We keep hearing the same thing from people who run toys, flashguns and wireless mice on rechargeables: their charger tells them nothing, and it won't take an odd mix of cells. I'd like us to make a mains desktop charger for one to four NiMH cells. Every bay must take an AA (14.5 mm across, 49.2 to 50.5 long) or an AAA (10.5 across, 43.3 to 44.5 long), in any mix. It should show figures for all four cells at once, with digits at least 5 mm high. Buttons start a refresh, change the reading and switch a USB-A outlet that gives 5 V at 1 A. Nobody should need more than 3 N to press one.

It runs on 100 to 240 V through an ordinary two-core figure-eight cord, so it needs an IEC C8 inlet, has no earth, and there's to be no power brick. Keep 6 mm or more along any surface between mains copper and anything a user can touch, and don't let a wire poked into the case reach the mains parts. A cell put in backwards mustn't connect. Four 2000 mAh AAs should be full in five hours, in dry rooms up to 35 °C. Cells will go in and out thousands of times. It has to share a crowded desk, so no more than 165 x 100 x 46 mm, and under 250 g without cord and cells.

Plan on 100,000 a year. It's a mid-priced product: it should feel solid, but every extra piece has to earn its place. We're plastic moulders with a small stamping line and a board line. I'll pay for a side slide in one mould only, and final assembly is by hand with screwdrivers.

---

**What the desk and the cells ask for**

Three demands pull against each other: two cell sizes in every bay, mains parts inside a small unearthed case, and a display large enough for four cells. The cell lengths run from 43.3 to 50.5 mm, a spread of 7.2 mm that the contacts must bridge.

For power, I choose 0.65 A per AA cell. Allowing 20% for charging loss, 2000 x 1.2 / 650 gives 3.7 hours. Four cells at 1.5 V take 3.9 W and the USB outlet 5 W, so with losses the 5 V rail needs about 2 A. I specify a 3 A transformer.

**Cells in front, supply under the display**

The cells lie side by side on a low front deck, and a taller block behind holds the display with the supply beneath it. Putting the 34 mm display glass behind the supply instead of above it would stretch the 147 mm case to 181 mm, over the limit of 165.

Separate troughs for the two sizes lose as well. Four AA and four AAA cells measure 4 x 14.5 + 4 x 10.5 = 100 mm before there is any wall between them, which is the whole width allowed. So each bay takes both sizes, at a pitch of 18.4 mm.

**Two sizes in one trough**

An AA cell lies level in a wide trough, its axis 3.5 mm above the deck, where fingers can grip it. The AAA cell lies in a narrower groove sunk in the same trough. Its flat end must sit low, so that its contact stays under an AA cell. If the whole AAA cell lay level at that height, its top would be at 18.5 mm, below the deck at 19, and nobody could lift it out. I tilt it by 9 degrees, which brings its plus end 6.4 mm above the deck.

**Leaf springs instead of sliders**

A sliding minus contact would handle both lengths, but it needs a slider, a track and a spring in each bay, and a moving electrical joint. Two fixed leaves per bay need no track, and they tell the controller which size is in.

The tall AA leaf is 301 stainless strip, 0.35 mm thick. Its nose stands at 16.7 mm from the front; the cell's end comes to between 15.8 and 14.5, so the leaf moves 0.9 to 2.2 mm. The AAA leaf is a hairpin of 0.15 mm strip and moves 0.8 to 2 mm. Its crest stays 0.4 mm below an AA cell. I estimate 2.4 to 6 N on AA cells and 1 to 2.8 N on AAA, to be measured on samples. Both springs rest a heel on the board, which keeps the bending moment off the solder.

One brass plate per bay serves both pips, which bear 2.3 mm apart in height on one long embossed dimple. The dimple sits about 0.5 mm behind plastic shoulders. A pip reaches through to it; the flat end of a reversed cell stops on the shoulders.

**One board for all the power**

The twelve contacts solder straight into the main board, which saves wiring them by hand. The board is 1.6 mm FR4 and carries the flyback supply, four charging stages, the controller and the USB switch. A linear charger would burn (5 - 1.4) x 0.65 = 2.3 W in each bay, so each has a step-down stage. A thermistor is glued to the back of every plus contact.

**Keeping people away from the mains**

A partition 72 mm from the front separates bays and supply. A fence rises through a slot in the main board and keeps the display ribbon off the mains side, and a 0.5 mm polycarbonate film lies between the mains parts and the display board.

Cooling air enters through 32 floor slots, all of which end ahead of the transformer. The partition keeps the air of the front 16 among the bays; only that of the rear 16 leaves through twelve slots high in the rear wall, 156 mm² in all. Behind them hangs a baffle. A straight wire can fall less than 5 mm between slot and baffle, and the lowest slot is 5.7 mm above the film, so the wire ends on the baffle.

The fence alone closes only part of the 1.5 mm gap under the board, and a wire pushed in almost flat at a floor slot could slide back to the transformer's mains pins. So a rib 3 mm behind the slots closes that gap right across the tray. Both its ends rise through the board as high as the fence, since a wire from the outermost slots can pass the board's edge and run back above it. Between slot and board edge a straight wire can lean inward by 1.75 mm in 4.9 mm of height. To get round a raised end it must come 5.75 mm inward, and so climb 5.75 / 1.75 x 4.9 = 16.1 mm within 22 mm. It is then at the film's height, 24 mm up, after at most 24 / 16.1 x 22 = 33 mm. The mains pins are 35 mm away, and far lower.

**Three mouldings, one slide**

The case is flame-retardant PC-ABS, with main walls of about 2 mm. Rear outlets need a slide. I put them in a small rear cap, so that the large upper shell keeps a plain two-plate mould. The USB opening is a notch in the lower shell's rim, and the mains inlet sits half in the tray and half in the cap, so neither needs a slide. Ribs inside the rear wall stand 0.1 mm from the inlet's inner collar and take the pull of the cord.

**Display and keys**

The glass has a column of four digits and icons for each bay, with digits 6.4 mm high. A moulded ABS holder locates the glass and a blue backlight on the display board. A clear polycarbonate window, 1.3 mm thick, is taped from outside onto a ledge 1.5 mm wide.

Three separate keys would need three loose pieces and their guides. One ABS moulding carries all three on spring arms. A key moves 0.3 mm to its switch and 0.25 mm with it. The switch takes 1.6 N and the arm an estimated 0.4 N.

**Bought parts**

Transformer, thermistors, USB socket, C8 inlet, switches, glass, backlight, ribbon, screws and feet are bought in. All nine screws are 2.2 mm thread-forming.

**Order of assembly**

1. Solder contacts, sensors, transformer and sockets to the main board. Solder switches, backlight and glass to the display board, with the holder between.
2. Tape the window into the upper shell, lay in the key bar, and screw the display board over it with four screws.
3. Lay the main board in the lower shell and the film on its fence and towers.
4. Plug in the ribbon (its plug isn't in the model yet), lower the upper shell so that the contacts pass through their openings, and add the rear cap.
5. Drive five case screws from below and stick on the feet.

**Check against the brief**

- Size: met, 148.2 x 88 x 41 mm with inlet collar and feet, against 165 x 100 x 46.
- Mass: not shown. The pieces in the model come to about 208 g, which leaves 42 g of the 250 for the ribbon and the small parts on both boards. Their weights must be added up before release.
- AA and AAA in every bay: met for length, as the shortest cells still push their leaves 0.9 and 0.8 mm and the longest 2.2 and 2 mm. The force on the shortest AAA is open, as told below.
- Digits: met, 6.4 mm against 5.
- Key force: about 2 N by estimate; to be tested.
- Reversed cell: met by the 0.5 mm shoulders; 1.2 - 0.9 = 0.3 mm is left if the plate leans against the back of their wall. They are the only guard, so their moulding needs watching.
- Wire into the case: met at the outlets by the baffle and at the bays by the partition, which ends 0.2 mm above the board; to be tested at the floor slots, where by the sum above the rib and its raised ends keep a straight wire from the mains pins. The test must include the outermost slots.
- 6 mm to mains copper: not shown, as the model has no copper; to be measured on the board's layout, then tested.
- Input range and USB output: to be tested.
- Five hours at 35 °C: missed for four AA cells. I expect pauses for heat above about 31 °C, or 26 °C with the USB outlet loaded. Both figures leave out the rib behind the floor slots, so pauses may start in cooler rooms. Without pauses the sum gives 3.7 hours. In hot rooms the controller cuts the current to 0.5 A, which takes 2000 x 1.2 / 500 = 4.8 hours. That holds only without pauses and with a charging loss under 25%, so it must be timed at 35 °C. With the USB outlet loaded the cut will hardly be enough, and the rib shuts the air's way back under the board, while its raised ends narrow the one above. So the air needs a wider one, past the board's edges, round the film and out at the rear, by as much as heat runs at 35 °C show. The model that follows doesn't have this wider way, and mustn't be released for tooling without it.
- Thousands of insertions: to be tested. The AAA leaf is the one to gauge for set.
- One slide: met, in the rear cap.
- Cost: not costed. Moulds, stampings, boards and bought parts must be priced at 100,000 a year.

Some weak spots stay open. The soft AAA leaf may give the shortest cell only 0.6 N if all play runs against it; should contact waver on samples, it needs stiffer strip. Cells may reach 52 to 55 °C at the end of a charge, which is warm for them; if the cell makers don't allow it, the current must come down. The supply's clamp runs hot if the transformer leaks more than 3%, so that figure goes into its purchase specification. The window's ledge thins to 0.8 mm at two gate pockets, and must be thickened there if trial shots don't fill it.

design.py (build123d, millimetres) builds the pieces and their assembly, and ends with product, the parts list, where each made piece names the folder of its shop programs. Its other words: bodies: what moves as one, the first standing still; joins: how the copies of a body hold; joints: a tree, each at 0 in the pose drawn; flexible: thin and springy; stops: copies that meet at the end of a range; followers: pushed along until they touch; cables: drawn only; order: each copy with the way it comes from, and how far; show: about six seconds of the product at work; limbs: a latch, tab or flap that bends as part of its piece; yearly: how many are made in a year; spec: the ratings, loads, sizes and flows of such a product.

FILE: design.py
"""Four-bay mains charger for AA and AAA cells, with a backlit LCD, three keys and a USB-A outlet."""
from functools import cache
from math import copysign, cos, degrees, radians, sin, tan

from build123d import *


# Case: x runs back from the front lip, heights count from the table
LENGTH, WIDTH, WALL, DRAFT, PLAY = 147, 88, 2, 1, 0.2
BASE, SEAM, DECK, RIDGE, LIP, TOP = 1, 12, 19, 27, 29.5, 41
ROOF = TOP - WALL
END_LEAN, TRAY_LEAN, SHUT_OFF = 4, 7, 3
LIP_X, LIP_LEAN, STEP_X, STEP_LEAN = 13.2, 6, 67.5, 20
SHOULDER_R, NOTCH_R, BEVEL, EDGE = 6, 1.5, 1.8, 0.6
RIDGE_X, RIDGE_T, RIDGE_W, RIDGE_R, RIDGE_WALL, RIDGE_GROOVE = 64.3, 4.4, 83, 4.5, 1.2, 1
CAP_X, CAP_LEAN, SEAM_GAP = 127, 2, 0.3
FLANGE_X, FLANGE_T = (125, 135), 1.3  # the upper shell reaches under the cap
FLOOR_T, SKIRT_T, TONGUE_T, TONGUE_H, RIB_T = 1.8, 1.1, 1, 1.5, 1.4
REBATE_Z = SEAM + TONGUE_H + PLAY
# Air comes in through the floor, rises past the notched edges of the main board and leaves through the rear wall
VENT_X, VENT_L, VENT_W, VENT_PITCH, VENTS = (43, 83), 18, 1.5, 5, 16
OUTLET_Z, OUTLET_L, OUTLET_PITCH, OUTLETS = 34, 9, (12, 4), (6, 2)  # level slots above the insulating sheet, facing a baffle
# A partition shuts the bays off from the supply; a fence and a sheet keep ribbon and display board from the mains side
PARTITION_X, FENCE_AT, FENCE_L, FENCE_SLOT, SCREEN_T = 72, (102, -11.5), 29, (2.2, 30.4), 1.1
# A rib behind the floor vents keeps a wire from the mains pins; beyond GUARD_Y it rises through the main board, as high as the fence
GUARD_X, GUARD_Y, GUARD_SLOT, GUARD_SLOT_Y = 96, 32.5, (2.2, 12), 37.8
SHEET_X, SHEET_W, SHEET_T, SHEET_R, SHEET_HOLE = (100, 142.5), 79, 0.5, 2, 5
FOOT_D, FOOT_H, FEET = 8, 1.5, [(x, y) for x in (14, 124) for y in (-33, 33)]

# Bays for IEC 60086 cells: R6 (AA), 14.5 x 49.2 to 50.5, lies level; R03 (AAA), 10.5 x 43.3 to 44.5, lies tilted, on its whole length
AA_D, AAA_D, AAA_L, AAA_TILT = 14.5, 10.5, 44.5, 9
BAY_PITCH, TROUGH_R, GROOVE_R, BED_T, OVERTRAVEL, BLEND = 18.4, 9.5, 6, 1.5, 0.3, 0.8
BAYS = [(i - 1.5) * BAY_PITCH for i in range(4)]
POLE_X, AA_Z, AAA_Z = 65, 22.5, 20.2  # the pips bear here, 0.6 behind the face of the ridge, which keeps a reversed cell off
SIGN_AT, SIGN_D, SIGN_BAR, SIGN_DEEP, ICON = (17, 37), 4, 0.6, 0.3, (13, 2.8)
LEAF_WINDOWS = [(17.6, 6.6, LIP - WALL), (22, 5.4, 17), (25, 6.8, 13)]  # rear end, width, top: AA leaf, crest and post of the AAA leaf
PLUS_WINDOW_X, RIM_GAP, PIP_GAP, POCKET_TOP, LINTEL_LEAN = 63, 11, 6, 25, 30  # wide for the low rim of an AAA, narrow for the pips

# Contacts. A strip is a row of legs: length, the bend that follows (clockwise, seen from the USB side), width at its end
# The shortest and the longest cell push the AA leaf back by 0.9 and 2.2 (2.4 and 6 N), the AAA leaf by 0.8 and 2 (1 and 2.8 N)
# The noses are narrow, and bear inside the least minus terminals of IEC 60086 (7 and 4.3 across)
# The AA leaf's ramp rises at 65 and then 45 degrees, and ends under the lip. The AAA leaf is a hairpin: a post that leans
# forward, a crest just below an AA cell, and a ramp of 45 degrees that hangs from it and folds in under the cell's rim
TAIL_W, TAIL_L, TAIL_SLOT, SLOT_LEAST, STUB = 1.5, 2.6, 1.9, 0.5, 0.5  # the tails stand in plated slots
AA_X, AA_T, AA_R, AA_W, AA_TAILS, AA_SLOPE = 19, 0.35, 1.5, 7, 4, 22
AA_LEAF = [(0.5, 57, AA_W), (11.4, -60, 3.5), (4.2, -20, 3.5), (3.7, 0, 3.5)]
AAA_X, AAA_T, AAA_R, AAA_W, AAA_TAILS, AAA_SLOPE, AAA_LEAN = 36.3, 0.15, 0.6, 6, 3, 4.6, 16
AAA_LEAF = [(7.6, 76, 4.6), (0.3, 75, 4.6), (3.5, 70, 2), (1, 0, 2)]
PLUS_T, PLUS_W, PLUS_H, PLUS_R, PLUS_TAILS = 0.5, 8, 18.9, 1, 6  # the plate stands within its own pads, off the ground copper
DIMPLE_L, DIMPLE_W, DIMPLE_H, DIMPLE_Z = 3, 2, 0.9, (AA_Z + AAA_Z) / 2
PLUS_X = POLE_X + DIMPLE_H + PLUS_T / 2
STOP_X, BACK_RIB_Y, BACK_RIB_Z, LEAD_IN = 6.8, 3.3, 16, 1.5  # ribs that stop the AA springs and back the plus contacts

# Window and keys
WINDOW_X, WINDOW_L, WINDOW_W, WINDOW_T, TAPE_T = 106.5, 27, 73, 1.3, 0.1  # taped from outside onto a ledge
SILL, SILL_W, SILL_RIM, SILL_Z = TOP - WINDOW_T - TAPE_T, 1.5, 0.8, 38.2
GATE_W, GATE_LAP, GATE_ROOM = 8, 0.6, 0.6  # the window is gated under one end, and its vestige hangs in a pocket of the ledge
KEY_X, KEY_L, KEY_W, KEY_R, KEY_GAP, KEY_PITCH = 84, 6.8, 15, 1.6, 0.25, 21
KEYS = [-KEY_PITCH, 0, KEY_PITCH]
BAR_T, ARM_W, RUNG_W, RAIL_H, KEY_RIM, KEY_SLOT, EYE_D, STEM_T = 1.4, 1.4, 2.4, 2.8, 0.7, 1, 7.2, 1
KEY_LASH = 0.3  # between a key's web and its switch
SWITCH_W, SWITCH_H, SWITCH_BODY, SWITCH_KNOB, SWITCH_TRAVEL, SWITCH_PADS = 6, 7, 3.5, 3.5, 0.25, (4.5, 8)

# Display: one column of four digits and three icons for each bay
LCD_X, LCD_Z, LCD_L, LCD_W, LCD_T, LCD_PLATE, LCD_LEDGE = 108, 34.7, 34, 76, 2.8, 1.3, 2.5
COLUMN, DIGIT_X, DIGIT_H, DIGIT_W, DIGIT_PITCH, STROKE, ICON_X, ICON_H = 17.6, 4.5, 6.4, 3.2, 4, 0.5, -7.5, 7
GAUGE_W, GAUGE_PIP, SPANNER_AT, WARNING_AT = 5, 2, -5.2, 5.5
LCD_PIN_L, LCD_PINS = 7, [(LCD_L / 2 + 1.27, (i - 13.5) * 2.54) for i in range(28)]
LIGHT_T, LIGHT_LEADS = 2.5, [(-4, 33), (1, 33)]
HOLDER_T, HOLDER_LEDGE, PEG_D, PEGS = 1.2, 1.6, 1.5, [(0, -37.7), (0, 37.7)]

# Boards and screws
BOARD_T, BOARD_R, MAIN_Z, PANEL_Z = 1.6, 1.5, 5.9, 30  # heights of the top faces
MAIN_X, MAIN_W, MAIN_WAIST, MAIN_NOTCH, PANEL_X, PANEL_W = (3.5, 142), 81, 73, (131.5, 28), (78, 134), 79.6
PILOT_D, PILOT_L, CLEAR_D, BOSS_D, HEAD_BORE, SEAT_T, LEAD_D, LEAD_HOLE = 1.8, 8.5, 2.5, 4.6, 5.4, 1.3, 0.6, 0.9
FRONT_SCREW, HUMP = (19.5, 0), 0.6
MAIN_SCREWS = [FRONT_SCREW, (60, -37), (60, 37)]
CAP_SCREWS, TOWER_Z = [(137.3, -34), (137.3, 34)], 25
SPIGOT_Z = TOWER_Z + SHEET_T + PLAY / 2
SEATS = [(at, MAIN_Z - BOARD_T) for at in MAIN_SCREWS] + [(at, TOWER_Z) for at in CAP_SCREWS]
PANEL_SCREWS = [(x, y) for x in (KEY_X, 130.5) for y in (-34, 34)]
REST_D, RESTS = 3, [(x, s * y) for x, y in ((6.5, 37), (107, 38), (139, 22)) for s in (-1, 1)] + [(97, -16)]
NTC_HEAD, NTC_H, NTC_LEADS = (2.4, 3.6, 3), 11.2, [(0, -1), (0, 1)]  # one on the back of each plus contact, just under its dimple
NTCS = [(PLUS_X + PLUS_T / 2 + NTC_HEAD[0] / 2, y) for y in BAYS]
LINK_X, LINK_Y = (79, 97), [-31 + 2 * i for i in range(6)]  # six-core ribbon: on the main board, on the display board

# USB 2.0 series A receptacle, mouth 12.5 x 5.12
USB_X, USB_FACE, USB_MOUTH, USB_L, USB_SHEET, USB_NOTCH = 106.8, -42.2, (12.5, 5.12), 14, 0.3, (13, 5.2)
USB_PINS, USB_LEGS, USB_LEG_HOLE = [(x, 13) for x in (-3.5, -1, 1, 3.5)], [(-6.57, 10.3), (6.57, 10.3)], 2.3
# IEC 60320 C8 mains inlet, pins 2.36 at 8.6 centres
INLET_L, INLET_W, INLET_H, INLET_FLANGE, INLET_GROOVE, INLET_LEG, INLET_HOLE = 17, 22, 12, 1.2, 3.4, 1, 1.3
C8_PIN, C8_PITCH, C8_BORE, C8_DEEP = 2.36, 8.6, 9, 13
INLET_X, INLET_PINS = LENGTH + INLET_FLANGE, [(1.5 - INLET_L, s * C8_PITCH / 2) for s in (-1, 1)]
CHEEK_X = LENGTH - INLET_GROOVE + PLAY / 2
# EE19 flyback transformer: pins 1 to 4 primary, 5 to 8 secondary
COIL_AT, COIL_CORE, COIL_H, COIL_ROWS = (102, 22), (16, 19, 5), 15, 15
COIL_PINS = [(s * COIL_ROWS / 2, y) for s in (1, -1) for y in (-6, -2, 2, 6)]

UP = (Align.CENTER, Align.CENTER, Align.MIN)


def run(rise, angle):
    return rise * tan(radians(angle))


def block(x0, x1, width, z0, z1, draft=DRAFT, y=0, r=0):
    """A drafted block, full size at z0."""
    with BuildPart() as part:
        with BuildSketch(Plane(((x0 + x1) / 2, y, z0), (1, 0, 0), (0, 0, z1 - z0))):
            RectangleRounded(x1 - x0, width, r) if r else Rectangle(x1 - x0, width)
        extrude(amount=abs(z1 - z0), taper=draft)
    return part.part


def post(at, d, z0, z1, draft=0.5):
    """A drafted round, d across at z0."""
    return Solid.make_cone(d / 2, d / 2 - run(abs(z1 - z0), draft), abs(z1 - z0), Plane((*at, z0), z_dir=(0, 0, z1 - z0)))


def pilot(at, z0, z1):
    """The hole in a screw boss; a long one is stepped, so that its core pin is stout."""
    return [post(at, PILOT_D, z0, z1)] + ([post(at, CLEAR_D, z0, z1 - PILOT_L)] if z1 - z0 > PILOT_L + 1 else [])


def screen(x, width, z0, z1, y=0):
    """A thin wall across the case, from its free edge at z0 to its root."""
    return block(x - SCREEN_T / 2, x + SCREEN_T / 2, width, z0, z1, -0.5, y)


def leaning(x, z, angle):
    """A plane across the case that faces the rear and leans toward the front."""
    return Plane((x, 0, z), (0, 1, 0), (cos(radians(angle)), 0, sin(radians(angle))))


def end_edges(body):
    """The edges of the front and rear faces, above the seam."""
    faces = body.faces().sort_by(Axis.X)
    return [e for f in (faces[0], faces[-1]) for e in f.edges() if e.center().Z > SEAM + 1]


@cache
def case(inset=0):
    """All that stands above the seam, as a solid: lip, deck and display block."""
    front, rear, deck, lip, top = inset, LENGTH - inset, DECK - inset, LIP - inset, TOP - inset
    with BuildPart() as body:
        with BuildSketch(Plane.XZ) as side:
            Polygon((front, SEAM), (rear, SEAM), (rear - run(top - SEAM, END_LEAN), top),
                    *[(STEP_X + inset + run(z - DECK, STEP_LEAN), z) for z in (top, deck)],
                    *[(LIP_X - inset - run(z - DECK, LIP_LEAN), z) for z in (deck, lip)],
                    (front + run(lip - SEAM, END_LEAN), lip), align=None)
            fillet(side.vertices().group_by(Axis.Y)[1], NOTCH_R)
        extrude(amount=WIDTH, both=True)
        add(block(-1, LENGTH + 1, WIDTH - 2 * inset, SEAM, TOP + 1), mode=Mode.INTERSECT)
        fillet([e for e in body.edges().filter_by(Axis.X) if e.center().Z > lip - 1], SHOULDER_R - inset)
        if inset:
            fillet(end_edges(body), EDGE)
        else:
            chamfer(body.faces().sort_by_distance((LENGTH / 4, 0, DECK))[0].edges().filter_by(Axis.X), BEVEL)
            chamfer(end_edges(body), EDGE)
    return body.part


def ridge(inset, rear, top, front=RIDGE_X):
    """The wall that carries the plus contacts."""
    with BuildPart() as wall:
        add(block(front - run(DECK - SEAM, SHUT_OFF), rear, RIDGE_W - 2 * inset + 2 * run(DECK - SEAM, SHUT_OFF), SEAM, top, SHUT_OFF))
        fillet(wall.edges().filter_by(Axis.X).group_by(Axis.Z)[-1], RIDGE_R - inset)
    return wall.part


def groove_floor():
    """The floor under an AAA cell: origin below its pip, x along it."""
    return Plane((POLE_X, 0, AAA_Z)).rotated((0, -AAA_TILT, 0)).offset(-AAA_D / 2)


@cache
def trough(grow=0):
    """One bay: a level round for AA and a tilted groove for AAA. Grown by a wall, it is the bed under them."""
    with BuildPart() as bay:
        with BuildSketch(Plane.YZ):
            with Locations((0, AA_Z - AA_D / 2 + TROUGH_R)):
                Circle(TROUGH_R + grow)
        extrude(amount=KEY_X)
        rear = leaning(RIDGE_X + (WALL if grow else 0), DECK, -SHUT_OFF)
        split(bisect_by=rear, keep=Keep.BOTTOM)
        if not grow:
            fillet(bay.faces().sort_by(Axis.X)[-1].edges(), BLEND)
        r, start = GROOVE_R + grow, groove_floor().from_local_coords((-AAA_L - OVERTRAVEL - grow, 0, GROOVE_R))
        with BuildSketch(leaning(start.X, start.Z, AAA_TILT)):
            Circle(r)
            Trapezoid(2 * (r + run(GROOVE_R, SHUT_OFF)), GROOVE_R, 90 + SHUT_OFF, align=(Align.CENTER, Align.MIN))
        extrude(amount=AAA_L - BLEND + 2 * grow)
        split(bisect_by=leaning(LIP_X - (WALL if grow else 0), DECK, LIP_LEAN))
        split(bisect_by=rear, keep=Keep.BOTTOM)
        split(bisect_by=Plane.XY.offset(DECK - 1 if grow else DECK + 2), keep=Keep.BOTTOM)
        if not grow:  # a cell's outline between its two signs
            with BuildSketch(groove_floor().offset(-SIGN_DEEP)):
                with Locations(*[(-x, 0) for x in SIGN_AT]):
                    Circle(SIGN_D / 2)
                    Rectangle(SIGN_BAR, SIGN_D - 1.4, mode=Mode.SUBTRACT)
                with Locations((-SIGN_AT[0], 0)):
                    Rectangle(SIGN_D - 1.4, SIGN_BAR, mode=Mode.SUBTRACT)
                with Locations((-sum(SIGN_AT) / 2 - 0.4, 0)):
                    Rectangle(*ICON)
                    with Locations((ICON[0] / 2, 0)):
                        Rectangle(2, ICON[1] / 2)
            extrude(amount=2, dir=(0, 0, 1))
    return bay.part


def each_bay(shape):
    return [Pos(0, y) * shape for y in BAYS]


def pane(grow, z0, z1, draft):
    """The outline of the window's recess, grown all round."""
    return block(WINDOW_X - WINDOW_L / 2 - grow, WINDOW_X + WINDOW_L / 2 + grow, WINDOW_W + 2 * grow, z0, z1, draft, r=EDGE)


def gate_pockets():
    """One in each end of the ledge, so that the window goes in either way round."""
    half, y = GATE_W / 2 + 2 * PLAY, WINDOW_W / 2 - PLAY - GATE_LAP / 2
    return [block(WINDOW_X - half, WINDOW_X + half, GATE_LAP + 2 * PLAY, SILL, SILL - GATE_ROOM, y=s * y) for s in (-1, 1)]


@cache
def upper_form():
    """The upper shell before it is hollowed."""
    with BuildPart() as form:
        add(case())
        split(bisect_by=leaning(CAP_X, SEAM, CAP_LEAN), keep=Keep.BOTTOM)
        with BuildPart():  # the flange under the cap
            add(case(WALL + PLAY))
            split(bisect_by=leaning(FLANGE_X[1], SEAM, SHUT_OFF), keep=Keep.BOTTOM)
        with BuildPart() as wall:
            add(ridge(0, RIDGE_X + RIDGE_T + run(RIDGE - SEAM, SHUT_OFF), RIDGE))
            chamfer(end_edges(wall), EDGE)
            add(ridge(RIDGE_GROOVE, KEY_X, RIDGE - RIDGE_GROOVE, RIDGE_X + RIDGE_GROOVE))
        add(each_bay(trough(BED_T)))
        add(each_bay(trough()), mode=Mode.SUBTRACT)
        with BuildPart() as hump:  # the head of the front screw boss, on the middle divider
            add(post(FRONT_SCREW, BOSS_D, DECK + HUMP, DECK - 3, -SHUT_OFF))
            fillet(hump.edges().sort_by(Axis.Z)[-1], 1)
        add([pane(0, SILL, TOP + 1, -DRAFT), *gate_pockets()], mode=Mode.SUBTRACT)
    return form.part


def rebate():
    """Room for the tongue of the lower shell."""
    return block(SKIRT_T, LENGTH - SKIRT_T, WIDTH - 2 * SKIRT_T, SEAM, REBATE_Z)


def make_upper_shell():
    with BuildPart() as room:
        add(case(WALL))
        split(bisect_by=leaning(FLANGE_X[0], SEAM, DRAFT), keep=Keep.BOTTOM)
        add([case(WALL + PLAY + FLANGE_T), rebate()])
        add(each_bay(trough(BED_T)), mode=Mode.SUBTRACT)
    with BuildPart() as shell:
        add(upper_form())
        add([room.part, ridge(RIDGE_GROOVE + RIDGE_WALL, KEY_X, POCKET_TOP, RIDGE_X + RIDGE_WALL)], mode=Mode.SUBTRACT)
        # Contact windows; a ramp in the lintel lets the pip out when the cell is lifted
        for rear, width, top in LEAF_WINDOWS:
            add(each_bay(block(STOP_X, rear, width, top, MAIN_Z, -DRAFT)), mode=Mode.SUBTRACT)
        for width, top in ((RIM_GAP, AAA_Z), (PIP_GAP, POCKET_TOP)):
            add(each_bay(block(PLUS_WINDOW_X, PLUS_X - PLUS_T / 2, width, top, SEAM, -SHUT_OFF)), mode=Mode.SUBTRACT)
        with BuildSketch(*[Plane.XZ.offset(y) for y in BAYS]):
            lintel = POLE_X + PLAY
            Polygon((lintel, POCKET_TOP), (lintel - run(WALL, LINTEL_LEAN), POCKET_TOP + WALL), (PLUS_WINDOW_X, POCKET_TOP), align=None)
        extrude(amount=PIP_GAP / 2, both=True, mode=Mode.SUBTRACT)
        # The partition, which follows the tray below the tongue, and ribs behind the springs and the plus contacts
        with BuildPart():
            add(screen(PARTITION_X, WIDTH, MAIN_Z + PLAY, RIDGE + RIDGE_WALL))
            add(block(0, LENGTH, WIDTH - 2 * WALL + PLAY, REBATE_Z, TOP, 0)
                + block(0, LENGTH, WIDTH - 2 * (SKIRT_T + TONGUE_T + 2 * PLAY), REBATE_Z, BASE, TRAY_LEAN), mode=Mode.INTERSECT)
        add(each_bay(block(WALL, STOP_X, RIB_T, LIP - WALL + 0.5, AA_Z, 0.5)))
        for y in (-BACK_RIB_Y, BACK_RIB_Y):
            back = block(PLUS_X + PLUS_T / 2, PARTITION_X, RIB_T, POCKET_TOP + 0.5, BACK_RIB_Z, 0.5, y)
            add(each_bay(back.chamfer(LEAD_IN, None, [back.edges().group_by(Axis.Z)[0].sort_by(Axis.X)[0]])))
        # The window's ledge, and openings for the display and the keys
        add(pane(SILL_RIM, SILL_Z, ROOF + PLAY, -DRAFT))
        add([pane(-SILL_W, TOP, ROOF - WALL, -DRAFT), *gate_pockets()], mode=Mode.SUBTRACT)
        for y in KEYS:
            add(block(KEY_X - KEY_L / 2 - KEY_GAP, KEY_X + KEY_L / 2 + KEY_GAP, KEY_W + 2 * KEY_GAP, TOP, ROOF - 1, -DRAFT, y, KEY_R + KEY_GAP), mode=Mode.SUBTRACT)
        # Screw bosses
        for at in MAIN_SCREWS:
            add(post(at, BOSS_D, MAIN_Z, DECK - WALL + 0.3, -0.5))
            add(pilot(at, MAIN_Z, DECK - WALL), mode=Mode.SUBTRACT)
        for at in PANEL_SCREWS:
            roof = ROOF if at[0] < CAP_X else ROOF - FLANGE_T
            add(post(at, BOSS_D, PANEL_Z, roof, -0.5))
            add(pilot(at, PANEL_Z, roof), mode=Mode.SUBTRACT)
    return shell.part


def inlet_notch(bottom, mouth):
    """Tray and cap each take half of the mains inlet."""
    return block(LENGTH - 2 * WALL, LENGTH + 1, INLET_W + 2 * PLAY, bottom, mouth, -DRAFT)


def cheeks(z0, z1):
    """A rib each side of the notch, which fills the inlet's groove and takes the pull of the cord."""
    return [block(CHEEK_X, LENGTH - WALL + PLAY, RIB_T, z0, z1, -0.5, s * (INLET_W + RIB_T) / 2) for s in (-1, 1)]


def outlets():
    """The air outlets in the rear wall."""
    with BuildPart() as slots:
        with BuildSketch(Plane.YZ.offset(LENGTH - 2 * WALL)):
            with Locations((0, OUTLET_Z)), GridLocations(*OUTLET_PITCH, *OUTLETS):
                SlotOverall(OUTLET_L, VENT_W)
        extrude(amount=2 * WALL, taper=-DRAFT)
    return slots.part


def make_rear_cap():
    with BuildPart() as room:  # a baffle from side to side stops a wire in the outlets, ties the bosses and keeps the insulating sheet down
        add(case(WALL))
        add(screen(CAP_SCREWS[0][0], WIDTH, SPIGOT_Z, TOP), mode=Mode.SUBTRACT)
        add(cheeks(REBATE_Z, ROOF), mode=Mode.SUBTRACT)
    with BuildPart() as cap:
        add(case())
        split(bisect_by=leaning(CAP_X + SEAM_GAP, SEAM, CAP_LEAN))
        add([room.part, rebate(), inlet_notch(MAIN_Z + INLET_H + PLAY, BASE), outlets()], mode=Mode.SUBTRACT)
        for at in CAP_SCREWS:
            add(post(at, BOSS_D, SPIGOT_Z, ROOF + 0.5, -0.5))
            add(pilot(at, SPIGOT_Z, ROOF), mode=Mode.SUBTRACT)
    return cap.part


def bores():
    """Counterbores of the case screws and seats of the feet."""
    return [post(at, HEAD_BORE, z - SEAT_T, 0, -0.5) for at, z in SEATS] + [post(at, FOOT_D + 0.4, FOOT_H, 0, -DRAFT) for at in FEET]

def lower_form():
    """The lower shell before it is hollowed."""
    outer = SKIRT_T + PLAY
    with BuildPart() as form:
        add(block(0, LENGTH, WIDTH, SEAM, BASE, TRAY_LEAN))
        chamfer(form.edges().group_by(Axis.Z)[-1], SEAM_GAP)
        fillet(form.edges().group_by(Axis.Z)[0], EDGE)
        add(block(outer, LENGTH - outer, WIDTH - 2 * outer, SEAM, SEAM + TONGUE_H))  # tongue
        add([post(at, HEAD_BORE + 2 * BED_T, TOWER_Z, SEAM, -0.5) for at in CAP_SCREWS])
        add(bores(), mode=Mode.SUBTRACT)
    return form.part

def make_lower_shell():
    floor, rest, inner = BASE + FLOOR_T, MAIN_Z - BOARD_T, SKIRT_T + PLAY + TONGUE_T
    with BuildPart() as tray:
        add(lower_form())
        # Hollow, posts, screens and vents
        with BuildPart(mode=Mode.SUBTRACT) as hollow:
            add([block(inner, LENGTH - inner, WIDTH - 2 * inner, SEAM, z, draft) for z, draft in ((floor, TRAY_LEAN), (TOWER_Z, -DRAFT))])
            fillet(hollow.edges().group_by(Axis.Z)[0], EDGE)
        add([post(at, REST_D, rest, floor - 0.5, -DRAFT) for at in RESTS])
        add([screen(PARTITION_X, MAIN_W + 1, rest, floor - 0.5), screen(FENCE_AT[0], FENCE_L, TOWER_Z, floor - 0.5, FENCE_AT[1]), *cheeks(SEAM + TONGUE_H, floor)])
        with BuildPart():  # the rib behind the vents, low under the board and high at both ends
            add(screen(GUARD_X, WIDTH, TOWER_Z, floor - 0.5))
            add(block(0, LENGTH, WIDTH - 2 * WALL, BASE, TOWER_Z + 1), mode=Mode.INTERSECT)
            add(block(0, LENGTH, 2 * GUARD_Y, rest, TOWER_Z + 1, -0.5), mode=Mode.SUBTRACT)
        add([post(at, BOSS_D, SPIGOT_Z, TOWER_Z, -DRAFT) for at in CAP_SCREWS])
        for at, z in SEATS:
            add(post(at, HEAD_BORE + 2 * BED_T, z, floor - 0.5, -0.5))
            add(post(at, CLEAR_D, z + 1, 0, -0.5), mode=Mode.SUBTRACT)
        add(bores(), mode=Mode.SUBTRACT)
        with BuildSketch(Plane.XY.offset(floor)):
            with Locations(*[(x, 0) for x in VENT_X]), GridLocations(0, VENT_PITCH, 1, VENTS):
                SlotOverall(VENT_L, VENT_W)
        extrude(amount=-FLOOR_T, mode=Mode.SUBTRACT)
        # USB opening, the seat of the socket behind it, and the inlet's notch
        add(block(USB_X - USB_NOTCH[0] / 2, USB_X + USB_NOTCH[0] / 2, 3 * WALL, SEAM - USB_NOTCH[1], DECK, -DRAFT, -WIDTH / 2), mode=Mode.SUBTRACT)
        seat = USB_MOUTH[0] / 2 + USB_SHEET + 2 * PLAY
        add(block(USB_X - seat, USB_X + seat, WALL, MAIN_Z + 0.4, DECK, -DRAFT, USB_FACE - PLAY + WALL / 2), mode=Mode.SUBTRACT)
        add(inlet_notch(MAIN_Z, DECK), mode=Mode.SUBTRACT)
    return tray.part


def make_window():
    """Origin on the ledge."""
    with BuildPart() as window:
        add(block(PLAY - WINDOW_L / 2, WINDOW_L / 2 - PLAY, WINDOW_W - 2 * PLAY, 0, WINDOW_T, r=EDGE))
    return window.part


def make_insulator():
    """Film between the mains parts and the display board; it lies on the fence and round the spigots of the towers."""
    with BuildPart() as sheet:
        with BuildSketch():
            with Locations((sum(SHEET_X) / 2, 0)):
                RectangleRounded(SHEET_X[1] - SHEET_X[0], SHEET_W, SHEET_R)
            with Locations(*CAP_SCREWS):
                Circle(SHEET_HOLE / 2, mode=Mode.SUBTRACT)
        extrude(amount=SHEET_T)
    return sheet.part


ARM_X = KEY_L / 2 + KEY_RIM + KEY_SLOT + ARM_W / 2
RUNGS = [(i - 1.5) * KEY_PITCH for i in range(4)]


def key_form():
    """Three keys, each on a spring arm of one frame."""
    eyes = [(0, y) for x, y in PANEL_SCREWS if x == KEY_X]
    with BuildPart() as bar:
        with BuildSketch(Plane.XY.offset(-BAR_T)):  # frame and arms
            with Locations((-ARM_X, 0)):
                Rectangle(ARM_W, 3 * KEY_PITCH)
            with Locations(*[(0, y) for y in RUNGS]):
                Rectangle(2 * ARM_X + ARM_W, RUNG_W)
            with Locations(*[(0, y) for y in KEYS]):
                RectangleRounded(KEY_L + 2 * KEY_RIM, KEY_W + 2 * KEY_RIM, KEY_R)
                with Locations((ARM_X + ARM_W / 2, KEY_W / 2 - KEY_SLOT)):
                    Rectangle(ARM_W, (KEY_PITCH + KEY_W) / 2 - KEY_SLOT, align=Align.MAX)
                    Rectangle(ARM_X, RUNG_W, align=Align.MAX)
            with Locations(*eyes):
                Circle(EYE_D / 2)
                Circle(BOSS_D / 2 + PLAY, mode=Mode.SUBTRACT)
        extrude(amount=BAR_T)
        add([block(-KEY_L / 2, KEY_L / 2, KEY_W, 0, WALL, y=y, r=KEY_R) for y in KEYS])
        fillet(bar.edges().group_by(Axis.Z)[-1], 0.3)
    return bar.part


def make_key_bar():
    """Origin on the underside of the roof."""
    with BuildPart() as bar:
        add(key_form())
        for y in KEYS:  # cored, with a web across that reaches down to the switch
            add(block(BAR_T - KEY_L / 2, KEY_L / 2 - BAR_T, KEY_W - 2 * BAR_T, -BAR_T, WALL - BAR_T, y=y, r=EDGE), mode=Mode.SUBTRACT)
            add(block(1 - KEY_L / 2, KEY_L / 2 - 1, STEM_T, PANEL_Z + SWITCH_H + KEY_LASH - ROOF, 1, -0.5, y))
        add(block(-ARM_X - ARM_W / 2, ARM_W / 2 - ARM_X, 3 * KEY_PITCH, -BAR_T, -RAIL_H))  # rib under the rail
        add([post((KEY_L / 2 + EDGE, y), RUNG_W - 0.4, -BAR_T, PANEL_Z - ROOF) for y in RUNGS])  # legs on the display board
    return bar.part


def make_lcd_holder():
    """Frame that carries backlight and glass. Origin on the board, under the middle of the glass."""
    x0, x1, w, ledge = -LCD_L / 2 - PLAY, LCD_L / 2 - LCD_LEDGE + PLAY, LCD_W + 2 * PLAY, LCD_Z - LIGHT_T - PANEL_Z
    with BuildPart() as holder:
        add(block(x0 - HOLDER_T, x1 + HOLDER_T, w + 2 * HOLDER_T, 0, ledge + LIGHT_T + LCD_PLATE))
        add(block(x0, x1, w, ledge, 2 * LCD_T + ledge, -DRAFT), mode=Mode.SUBTRACT)
        add(block(x0 + HOLDER_LEDGE, x1 - HOLDER_LEDGE, w - 2 * HOLDER_LEDGE, 0, ledge, -DRAFT), mode=Mode.SUBTRACT)
        add(block(0, LCD_L, w, ledge + LIGHT_T - 0.5, 2 * LCD_T + ledge, -DRAFT), mode=Mode.SUBTRACT)  # the pins pass over the rear wall
        add([post(at, PEG_D, 0, -BOARD_T) for at in PEGS])
    return holder.part


def contact(legs, thickness, tails, bend_r=0):
    """A strip on two solder tails, as wide at its foot as its first leg. Origin on the board, between the tails."""
    with BuildPart() as strip:
        at, width = Location(), legs[0][2]
        for length, turn, end_width in legs:
            for z, w in ((0, width), (length, end_width)):
                with BuildSketch(Plane(at).offset(z)):
                    Rectangle(thickness, w)
            loft(ruled=True)
            at, width, r = at * Pos(0, 0, length), end_width, copysign(bend_r + thickness / 2, turn)
            if turn:
                with BuildSketch(Plane(at)):
                    Rectangle(thickness, width)
                revolve(axis=Axis((at * Pos(r, 0)).position, (0, r, 0)), revolution_arc=abs(turn))
                at = at * Pos(r, 0) * Rot(0, turn, 0) * Pos(-r, 0)
        with Locations((0, -tails / 2, -TAIL_L), (0, tails / 2, -TAIL_L)):
            Box(thickness, TAIL_W, TAIL_L, align=UP)
    return strip.part


def heel(thickness, bend_r, slope, width, turn=90):
    """The leg that slopes down to a spring's heel, which bears on the board and keeps the moment off the solder."""
    drop = STUB + (bend_r + thickness / 2) * (2 * cos(radians(slope)) - 1) - thickness / 2
    return drop / sin(radians(slope)), turn, width


AA_LEGS = [(STUB, -90, AA_W), (STUB, -AA_SLOPE, AA_W), heel(AA_T, AA_R, AA_SLOPE, AA_W), *AA_LEAF]
AAA_LEGS = [(STUB, -90 - AAA_SLOPE, AAA_TAILS + TAIL_W), heel(AAA_T, AAA_R, AAA_SLOPE, AAA_W, 90 + AAA_SLOPE - AAA_LEAN), *AAA_LEAF]
PLUS_LEGS = [(PLUS_H, 0, PLUS_W)]


def make_aa_spring():
    return contact(AA_LEGS, AA_T, AA_TAILS, AA_R)


def make_aaa_spring():
    return contact(AAA_LEGS, AAA_T, AAA_TAILS, AAA_R)


def make_plus_contact():
    with BuildPart() as plate:
        add(contact(PLUS_LEGS, PLUS_T, PLUS_TAILS))
        fillet(plate.edges().filter_by(Axis.X).group_by(Axis.Z)[-1], PLUS_R)
        for side, mode in ((-1, Mode.ADD), (1, Mode.SUBTRACT)):  # the long dimple that either pip bears on
            with BuildSketch(Plane((side * PLUS_T / 2, 0, DIMPLE_Z - MAIN_Z), (0, 0, 1), (-1, 0, 0))):
                SlotOverall(DIMPLE_L + 2 * DIMPLE_H, DIMPLE_W + 2 * DIMPLE_H)
            extrude(amount=DIMPLE_H, taper=45, mode=mode)
    return plate.part


def around(origin, points):
    return [(origin[0] + x, origin[1] + y) for x, y in points]


def tails(x, y, pitch):
    return [(x, y - pitch / 2), (x, y + pitch / 2)]


CONTACT_ROWS = [(x, pitch, max(t + PLAY, SLOT_LEAST)) for x, pitch, t in ((AA_X, AA_TAILS, AA_T), (AAA_X, AAA_TAILS, AAA_T), (PLUS_X, PLUS_TAILS, PLUS_T))]
AIR_NOTCHES = [(x + s * VENT_L / 2, w / 2) for x in VENT_X for s, w in ((-1, MAIN_W), (-1, MAIN_WAIST), (1, MAIN_WAIST), (1, MAIN_W))]
MAIN_EDGE = [(MAIN_X[0], MAIN_W / 2), *AIR_NOTCHES, (MAIN_NOTCH[0], MAIN_W / 2), MAIN_NOTCH, (MAIN_X[1], MAIN_NOTCH[1])]
MAIN_OUTLINE = [(x, s * y) for s in (-1, 1) for x, y in MAIN_EDGE[::-s]]
PANEL_OUTLINE = [(x, s * PANEL_W / 2) for s in (-1, 1) for x in PANEL_X[::-s]]


def board(outline, holes, slots=()):
    with BuildPart() as plate:
        with BuildSketch() as shape:
            Polygon(*outline, align=None)
            fillet(shape.vertices(), BOARD_R)
            for d, points in holes:
                with Locations(*points):
                    Circle(d / 2, mode=Mode.SUBTRACT)
            for (width, length), points in slots:
                with Locations(*points):
                    SlotOverall(length, width, rotation=90, mode=Mode.SUBTRACT)
        extrude(amount=BOARD_T)
    return plate.part


def make_main_board():
    """Fused and filtered flyback supply, four charge and discharge stages that tell AA from AAA, controller and USB switch."""
    slots = [((width, TAIL_SLOT), tails(x, y, pitch)) for y in BAYS for x, pitch, width in CONTACT_ROWS] + [(FENCE_SLOT, [FENCE_AT]), (GUARD_SLOT, [(GUARD_X, s * GUARD_SLOT_Y) for s in (-1, 1)])]
    leads = around((USB_X, USB_FACE), USB_PINS) + around(COIL_AT, COIL_PINS) + [p for at in NTCS for p in around(at, NTC_LEADS)] + [(LINK_X[0], y) for y in LINK_Y]
    return board(MAIN_OUTLINE, [(CLEAR_D, MAIN_SCREWS), (INLET_HOLE, around((INLET_X, 0), INLET_PINS)),
                                (LEAD_HOLE, leads), (USB_LEG_HOLE, around((USB_X, USB_FACE), USB_LEGS))], slots)


def make_display_board():
    """LCD driver, backlight switch and key ladder."""
    leads = around((LCD_X, 0), LCD_PINS + LIGHT_LEADS) + [(LINK_X[1], y) for y in LINK_Y]
    return board(PANEL_OUTLINE, [(CLEAR_D, PANEL_SCREWS), (LEAD_HOLE, leads), (PEG_D + PLAY, around((LCD_X, 0), PEGS))])


# Bought parts

def leads(points, top, bottom=-TAIL_L, d=LEAD_D):
    return [Solid.make_cylinder(d / 2, top - bottom, Plane((x, y, bottom))) for x, y in points]


def make_lcd_glass():
    with BuildPart() as glass:
        Box(LCD_L, LCD_W, LCD_PLATE, align=UP)
        with Locations((-LCD_LEDGE / 2, 0)):
            Box(LCD_L - LCD_LEDGE, LCD_W, LCD_T, align=UP)
    return glass.part


def make_lcd_pin():
    """A leg with a clip that grips the ledge of the glass."""
    with BuildPart() as pin:
        with Locations((LCD_L / 2, 0, -0.3)):
            Box(3, LEAD_D, LCD_PLATE + 0.6, align=UP)
        with Locations((LCD_PINS[0][0], 0, -LCD_PIN_L)):
            Box(0.3, LEAD_D, LCD_PIN_L, align=UP)
        add(make_lcd_glass(), mode=Mode.SUBTRACT)
    return pin.part


def make_lcd_segments():
    """The segments as they show when all are on."""
    with BuildPart() as segments:
        with BuildSketch(Plane((0, 0, LCD_T), (0, -1, 0), (0, 0, 1))):
            with GridLocations(COLUMN, 0, 4, 1):
                with Locations((0, DIGIT_X)), GridLocations(DIGIT_PITCH, 0, 4, 1):
                    with GridLocations(0, (DIGIT_H - STROKE) / 2, 1, 3):
                        Rectangle(DIGIT_W - 2.5 * STROKE, STROKE)
                    with GridLocations(DIGIT_W - STROKE, DIGIT_H / 2, 2, 2):
                        Rectangle(STROKE, DIGIT_H / 2 - STROKE)
                with Locations((-DIGIT_PITCH, DIGIT_X - DIGIT_H / 2 + STROKE / 2)):
                    Rectangle(STROKE, STROKE)  # decimal point
                with Locations((0, ICON_X)):
                    Rectangle(GAUGE_W, ICON_H)  # charge gauge
                    Rectangle(GAUGE_PIP, ICON_H / 2 + STROKE, align=(Align.CENTER, Align.MIN))
                    Rectangle(GAUGE_W - STROKE, ICON_H - STROKE, mode=Mode.SUBTRACT)
                    with GridLocations(0, 2, 1, 3):
                        Rectangle(GAUGE_W - 3 * STROKE, 2 - STROKE)
                    with Locations((SPANNER_AT, 0)):  # spanner: the cell wants a refresh
                        SlotOverall(ICON_H, 1.2, rotation=90)
                        with Locations((0, ICON_H / 2 - 1)):
                            Circle(1.7)
                            Rectangle(1.2, 2, align=(Align.CENTER, Align.MIN), mode=Mode.SUBTRACT)
                    with Locations((WARNING_AT, 1)):  # warning: the cell is worn out
                        SlotOverall(ICON_H - 2, 1.4, rotation=90)
                    with Locations((WARNING_AT, 0.7 - ICON_H / 2)):
                        Circle(0.7)
            with Locations((0, (DIGIT_X + ICON_X) / 2)), GridLocations(COLUMN, 0, 3, 1):
                Rectangle(STROKE / 2, WINDOW_L - 8)
        extrude(amount=0.05)
    return segments.part


def make_backlight():
    with BuildPart() as light:
        with Locations((-LCD_LEDGE / 2, 0, -LIGHT_T)):
            Box(LCD_L - LCD_LEDGE, LCD_W, LIGHT_T, align=UP)
        add(leads(LIGHT_LEADS, -LIGHT_T, -LCD_PIN_L))
    return light.part


def make_switch_body():
    with BuildPart() as body:
        Box(SWITCH_W, SWITCH_W, SWITCH_BODY, align=UP)
        with GridLocations(SWITCH_PADS[0], SWITCH_PADS[1] - 1, 2, 2):
            Box(0.7, 2, 0.3, align=UP)
        with Locations((0, 0, SWITCH_BODY)):
            Hole(SWITCH_KNOB / 2 + PLAY, 1 + SWITCH_TRAVEL)
    return body.part


def make_switch_plunger():
    with BuildPart() as plunger:
        with Locations((0, 0, SWITCH_BODY - 1)):
            Cylinder(SWITCH_KNOB / 2, SWITCH_H - SWITCH_BODY + 1, align=UP)
    return plunger.part


def make_usb_socket():
    """Origin on the board, under the middle of the mouth."""
    (w, h), z = USB_MOUTH, SEAM - USB_NOTCH[1] / 2 - MAIN_Z
    with BuildPart() as socket:
        with BuildSketch(Plane.XZ):
            with Locations((0, z)):
                RectangleRounded(w + 2 * USB_SHEET, h + 2 * USB_SHEET, EDGE)
        extrude(amount=-USB_L)
        with BuildSketch(Plane.XZ):
            with Locations((0, z)):
                Rectangle(w, h)
            with Locations((0, z + 1)):
                Rectangle(11.1, 1.84, mode=Mode.SUBTRACT)  # tongue
        extrude(amount=-9, mode=Mode.SUBTRACT)
        with Locations((0, USB_L - 3)):
            Box(w - 2, 6, 1, align=UP)
        add(leads(USB_PINS, 0))
        with Locations(*[(x, y, -TAIL_L) for x, y in USB_LEGS]):
            Box(USB_SHEET, 1.5, TAIL_L + z, align=UP)
    return socket.part


def make_inlet_body():
    """Origin on the board, under the middle of the mouth."""
    with BuildPart() as body:
        Box(INLET_L, INLET_W, INLET_H, align=(Align.MAX, Align.CENTER, Align.MIN))
        with Locations(*[(-INLET_FLANGE / 2 - x, 0, INLET_H / 2) for x in (0, INLET_FLANGE + INLET_GROOVE)]):
            Box(INLET_FLANGE, INLET_W + 2 * INLET_FLANGE, INLET_H + 2 * INLET_FLANGE)
        with BuildSketch(Plane.YZ):
            with Locations((0, INLET_H / 2)):
                Rectangle(C8_PITCH, C8_BORE - 3)
                with GridLocations(C8_PITCH, 0, 2, 1):
                    Circle(C8_BORE / 2)
        extrude(amount=-C8_DEEP, mode=Mode.SUBTRACT)
        add(make_inlet_pins(), mode=Mode.SUBTRACT)
    return body.part


def make_inlet_pins():
    with BuildPart() as pins:
        with BuildSketch(Plane.YZ.offset(-3)):
            with Locations(*[(y, INLET_H / 2) for x, y in INLET_PINS]):
                Circle(C8_PIN / 2)
        extrude(amount=INLET_PINS[0][0] + 2)
        add(leads(INLET_PINS, INLET_H / 2, d=INLET_LEG))
    return pins.part


def make_transformer():
    with BuildPart() as coil:
        with GridLocations(COIL_ROWS, 0, 2, 1):
            Box(3, COIL_CORE[0], COIL_CORE[2], align=UP)
        with Locations((0, 0, COIL_H / 2)):
            Box(*COIL_CORE)
            Cylinder(COIL_H / 2 - 0.5, COIL_ROWS - 4, rotation=(0, 90, 0))
        add(leads(COIL_PINS, 0))
    return coil.part


def make_thermistor():
    with BuildPart() as sensor:
        with Locations((0, 0, NTC_H)):
            Box(*NTC_HEAD)
        fillet(sensor.edges(), 0.4)
        add(leads(NTC_LEADS, NTC_H))
    return sensor.part


def make_screw(length):
    """Thread-forming pan head screw, 2.2 mm; the shank points to -z."""
    with BuildPart() as screw:
        with BuildSketch(Plane.XZ):
            Polygon((0, -length), (0.2, -length), (1.1, 1.8 - length), (1.1, 0), (2.1, 0), (2.1, 1), (1.4, 1.8), (0, 1.8), align=None)
        revolve(axis=Axis.Z)
        with Locations((0, 0, 1.8)), PolarLocations(0, 2, 0, 180):
            Box(2.2, 0.5, 2, mode=Mode.SUBTRACT)
    return screw.part


def make_foot():
    with BuildPart() as foot:
        Cone(FOOT_D / 2 - 0.65, FOOT_D / 2, FOOT_H, align=(Align.CENTER, Align.CENTER, Align.MAX))
    return foot.part

if __name__ == "__main__":
    aa_spring, aaa_spring, plus_contact, thermistor = make_aa_spring(), make_aaa_spring(), make_plus_contact(), make_thermistor()
    switch, plunger, case_screw, board_screw, foot = make_switch_body(), make_switch_plunger(), make_screw(13), make_screw(8), make_foot()
    lcd_pin, display, upward = make_lcd_pin(), Location((LCD_X, 0, LCD_Z)), (180, 0, 0)
    assembly = Compound(children=[
        Location() * make_lower_shell(),  # Lower shell-1
        Location() * make_upper_shell(),  # Upper shell-1
        Location() * make_rear_cap(),  # Rear cap-1
        Location((WINDOW_X, 0, SILL)) * make_window(),  # Window-1
        Location((KEY_X, 0, ROOF)) * make_key_bar(),  # Key bar-1
        Location((0, 0, MAIN_Z - BOARD_T)) * make_main_board(),  # Main board-1
        *[Location((AA_X, y, MAIN_Z)) * aa_spring for y in BAYS],  # AA spring
        *[Location((AAA_X, y, MAIN_Z)) * aaa_spring for y in BAYS],  # AAA spring
        *[Location((PLUS_X, y, MAIN_Z)) * plus_contact for y in BAYS],  # Plus contact
        *[Location((*at, MAIN_Z)) * thermistor for at in NTCS],  # Thermistor
        Location((*COIL_AT, MAIN_Z)) * make_transformer(),  # Transformer-1
        Location((USB_X, USB_FACE, MAIN_Z)) * make_usb_socket(),  # USB socket-1
        Location((INLET_X, 0, MAIN_Z)) * make_inlet_body(),  # Mains inlet-1
        Location((INLET_X, 0, MAIN_Z)) * make_inlet_pins(),  # Mains inlet pins-1
        Location((0, 0, TOWER_Z)) * make_insulator(),  # Insulator-1
        Location((0, 0, PANEL_Z - BOARD_T)) * make_display_board(),  # Display board-1
        *[Location((KEY_X, y, PANEL_Z)) * switch for y in KEYS],  # Switch body
        *[Location((KEY_X, y, PANEL_Z)) * plunger for y in KEYS],  # Switch plunger
        Location((LCD_X, 0, PANEL_Z)) * make_lcd_holder(),  # LCD holder-1
        display * make_backlight(),  # Backlight-1
        display * make_lcd_glass(),  # LCD glass-1
        *[display * Pos(0, y) * lcd_pin for x, y in LCD_PINS],  # LCD pin
        display * make_lcd_segments(),  # LCD segments-1
        *[Location((*at, PANEL_Z - BOARD_T), upward) * board_screw for at in PANEL_SCREWS],  # Board screw
        *[Location((*at, z - SEAT_T), upward) * case_screw for at, z in SEATS],  # Case screw
        *[Location((*at, FOOT_H)) * foot for at in FEET],  # Foot
    ])


def copies(name, count):
    return [f"{name}-{i + 1}" for i in range(count)]


def put(names, way, travel):
    return {"put": names, "from": [0, 0, way], "travel": travel}


def leaves(size, x, root, reach, turn):
    """The four minus springs of one cell size, which the cells push toward the front."""
    return [{"name": f"{size} leaf {i}", "of": f"{size} spring-{i}", "box": [[root[0] - reach, -AA_W, root[1]], [root[0] + reach, AA_W, LIP]],
             "at": [x + root[0], y, MAIN_Z + root[1]], "axis": [0, -1, 0], "range": [0, turn]} for i, y in enumerate(BAYS, 1)]


BLACK, LCD = "#232124 plastic", "segment LCD glass, 16 digits and icons, 28 pins at 2.54, 76 x 34"

SWITCH, INLET = "SMD tact key switch 6 x 6, 7 high, 1.6 N, 12 V 50 mA", "IEC 60320 C8 mains inlet for boards, 250 V 2.5 A"
CONTACTS = copies("AA spring", 4) + copies("AAA spring", 4) + copies("Plus contact", 4)
ON_MAIN, SENSORS = CONTACTS + ["Transformer-1", "USB socket-1"], copies("Thermistor", 4)
LCD_LEGS = copies("LCD pin", len(LCD_PINS))
KEY_NAMES = ["usb", "display", "refresh"]
KEY_ARM = (KEY_PITCH - RUNG_W) / 2
KEY_TURN = degrees((KEY_LASH + SWITCH_TRAVEL) / (KEY_ARM + STEM_T / 2))
AA_TURN, AAA_TURN, AA_ROOT, AAA_ROOT = 14.5, 26, (-9.6, 2.5), (-15.3, 0.7)  # how far the leaves give, and where they turn

product = {
    "name": "Four-bay AA/AAA battery charger with LCD",
    "yearly": 100000,
    "pieces": {
        "Lower shell": {"folder": "lower_shell", "material": "PC-ABS V0", "finish": BLACK},
        "Upper shell": {"folder": "upper_shell", "material": "PC-ABS V0", "finish": BLACK},
        "Rear cap": {"folder": "rear_cap", "material": "PC-ABS V0", "finish": "#161416 glossy plastic"},
        "Window": {"folder": "window", "material": "PC V0", "finish": "clear"},
        "Key bar": {"folder": "key_bar", "material": "ABS V0", "finish": BLACK},
        "LCD holder": {"folder": "lcd_holder", "material": "ABS V0", "finish": "white plastic"},
        "Insulator": {"folder": "insulator", "material": "PC V0", "finish": "black plastic"},
        "AA spring": {"folder": "aa_spring", "material": "stainless spring steel 301", "finish": "nickel", "flexible": True},
        "AAA spring": {"folder": "aaa_spring", "material": "stainless spring steel 301", "finish": "nickel", "flexible": True},
        "Plus contact": {"folder": "plus_contact", "material": "brass C260", "finish": "nickel"},
        "Main board": {"folder": "main_board", "material": "FR4", "finish": "black circuit board"},
        "Display board": {"folder": "display_board", "material": "FR4", "finish": "green circuit board"},
        "Thermistor": {"bought": "NTC bead thermistor 10k, leaded", "material": "epoxy", "finish": "black plastic", "grams": 0.1},
        "Transformer": {"bought": "flyback transformer EE19, 5 V 3 A, reinforced insulation", "material": "ferrite and copper wire", "finish": "yellow tape", "grams": 11},
        "USB socket": {"bought": "USB-A socket for boards, right angle, 5 V 1.5 A", "material": "steel", "finish": "nickel", "inside": "black plastic", "grams": 1.8},
        "Mains inlet": {"bought": INLET, "material": "PBT-GF30 V0", "finish": "black plastic", "grams": 3.5},
        "Mains inlet pins": {"bought": INLET, "material": "brass", "finish": "nickel", "grams": 1},
        "Switch body": {"bought": SWITCH, "material": "pa6", "finish": "black plastic", "grams": 0.25},
        "Switch plunger": {"bought": SWITCH, "material": "pom", "finish": "grey plastic", "grams": 0.06},
        "Backlight": {"bought": "blue LED backlight 76 x 31.5 x 2.5 with built-in resistor, 5 V 20 mA", "material": "acrylic", "finish": "#1596cc plastic", "grams": 7},
        "LCD glass": {"bought": LCD, "material": "glass", "finish": "#1596cc plastic", "grams": 17},
        "LCD pin": {"bought": LCD, "material": "tinned bronze", "finish": "tin", "grams": 0.03},
        "LCD segments": {"bought": LCD, "material": "glass", "finish": "#10303f plastic", "grams": 0.02},
        "Board screw": {"bought": "TAPPING 2.2x8"},
        "Case screw": {"bought": "TAPPING 2.2x13"},
        "Foot": {"bought": "FOOT 8x1.5"},
    },
    "bodies": {"case": ["Lower shell-1"], **{f"{key} plunger": [f"Switch plunger-{i + 1}"] for i, key in enumerate(KEY_NAMES)}},
    "joins": [*[[name, "Main board-1", "solder"] for name in ON_MAIN + SENSORS + ["Mains inlet pins-1"]],
              *[[sensor, plate, "glue"] for sensor, plate in zip(SENSORS, copies("Plus contact", 4))],  # heat-conducting silicone
              *[[name, "Display board-1", "solder"] for name in copies("Switch body", 3) + ["Backlight-1"] + LCD_LEGS],
              ["Window-1", "Upper shell-1", "glue"], ["LCD segments-1", "LCD glass-1", "glue"], *[[name, "Lower shell-1", "glue"] for name in copies("Foot", 4)]],
    "joints": [{"name": f"{key} switch", "type": "slide", "on": "case", "moves": f"{key} plunger", "at": [KEY_X, y, PANEL_Z + SWITCH_H],
                "axis": [0, 0, -1], "range": [0, SWITCH_TRAVEL]} for key, y in zip(KEY_NAMES, KEYS)],
    "limbs": [*[{"name": f"{key} key", "of": "Key bar-1", "box": [[KEY_SLOT / 2 + ARM_W / 2 - ARM_X, y - KEY_ARM + 0.3, -3], [ARM_X + ARM_W, y + KEY_ARM - 0.5, 3]],
                 "at": [KEY_X + ARM_X, y - KEY_ARM, ROOF - BAR_T / 2], "axis": [-1, 0, 0], "range": [0, KEY_TURN]} for key, y in zip(KEY_NAMES, KEYS)],
              *leaves("AA", AA_X, AA_ROOT, 8, AA_TURN), *leaves("AAA", AAA_X, AAA_ROOT, 4, AAA_TURN)],
    "stops": [{"joint": f"AA leaf {i}", "at": AA_TURN, "between": [f"AA leaf {i}", "Upper shell-1"]} for i in range(1, 5)],
    "followers": [{"joint": f"{key} switch", "between": [f"Switch plunger-{i + 1}", f"{key} key"], "toward": -1} for i, key in enumerate(KEY_NAMES)],
    "cables": [{"d": 1, "finish": "grey plastic", "through": [["case", [LINK_X[0], y, MAIN_Z], [0, 0, 1]], ["case", [LINK_X[0] + 4, y, RIDGE - 3], [1, 0, 0]],
                                                              ["case", [LINK_X[1] - 5, y, SEAM], [1, 0, 0]], ["case", [LINK_X[1], y, PANEL_Z - BOARD_T], [0, 0, 1]]]} for y in LINK_Y],
    "order": [
        {"group": "main", "steps": [{"put": ["Main board-1"]}, put(ON_MAIN, 1, 25), put(SENSORS, 1, 25), put(["Mains inlet-1", "Mains inlet pins-1"], 1, 25)]},
        {"group": "display", "steps": [{"put": ["Display board-1"]}, put(copies("Switch body", 3) + copies("Switch plunger", 3), 1, 10), put(["LCD holder-1"], 1, 12),
                                       put(["Backlight-1"], 1, 12), put(["LCD glass-1", "LCD segments-1"] + LCD_LEGS, 1, 12)]},
        {"group": "top", "steps": [{"put": ["Upper shell-1"]}, put(["Window-1"], 1, 5), put(["Key bar-1"], -1, 40), put(["@display"], -1, 40), put(copies("Board screw", 4), -1, 35)]},
        {"put": ["Lower shell-1"]}, put(["@main"], 1, 30), put(["Insulator-1"], 1, 10), put(["@top"], 1, 30), put(["Rear cap-1"], 1, 35),
        put(copies("Case screw", 5), -1, 35), put(copies("Foot", 4), -1, 5)],
    "show": [{"light": True, "seconds": 0.5},
             *[{"move": {f"{size} leaf {i}": angle for i in range(1, 5)}, "seconds": 0.6} for size, turn in (("AA", AA_TURN), ("AAA", AAA_TURN)) for angle in (turn, 0)],
             *[{"move": {f"{key} key": angle}, "seconds": 0.5} for key in KEY_NAMES[::-1] for angle in (KEY_TURN, 0)]],
    "spec": {"size": [147, 88, 40], "grams": 208, "volts": 230, "watts": 15},
}
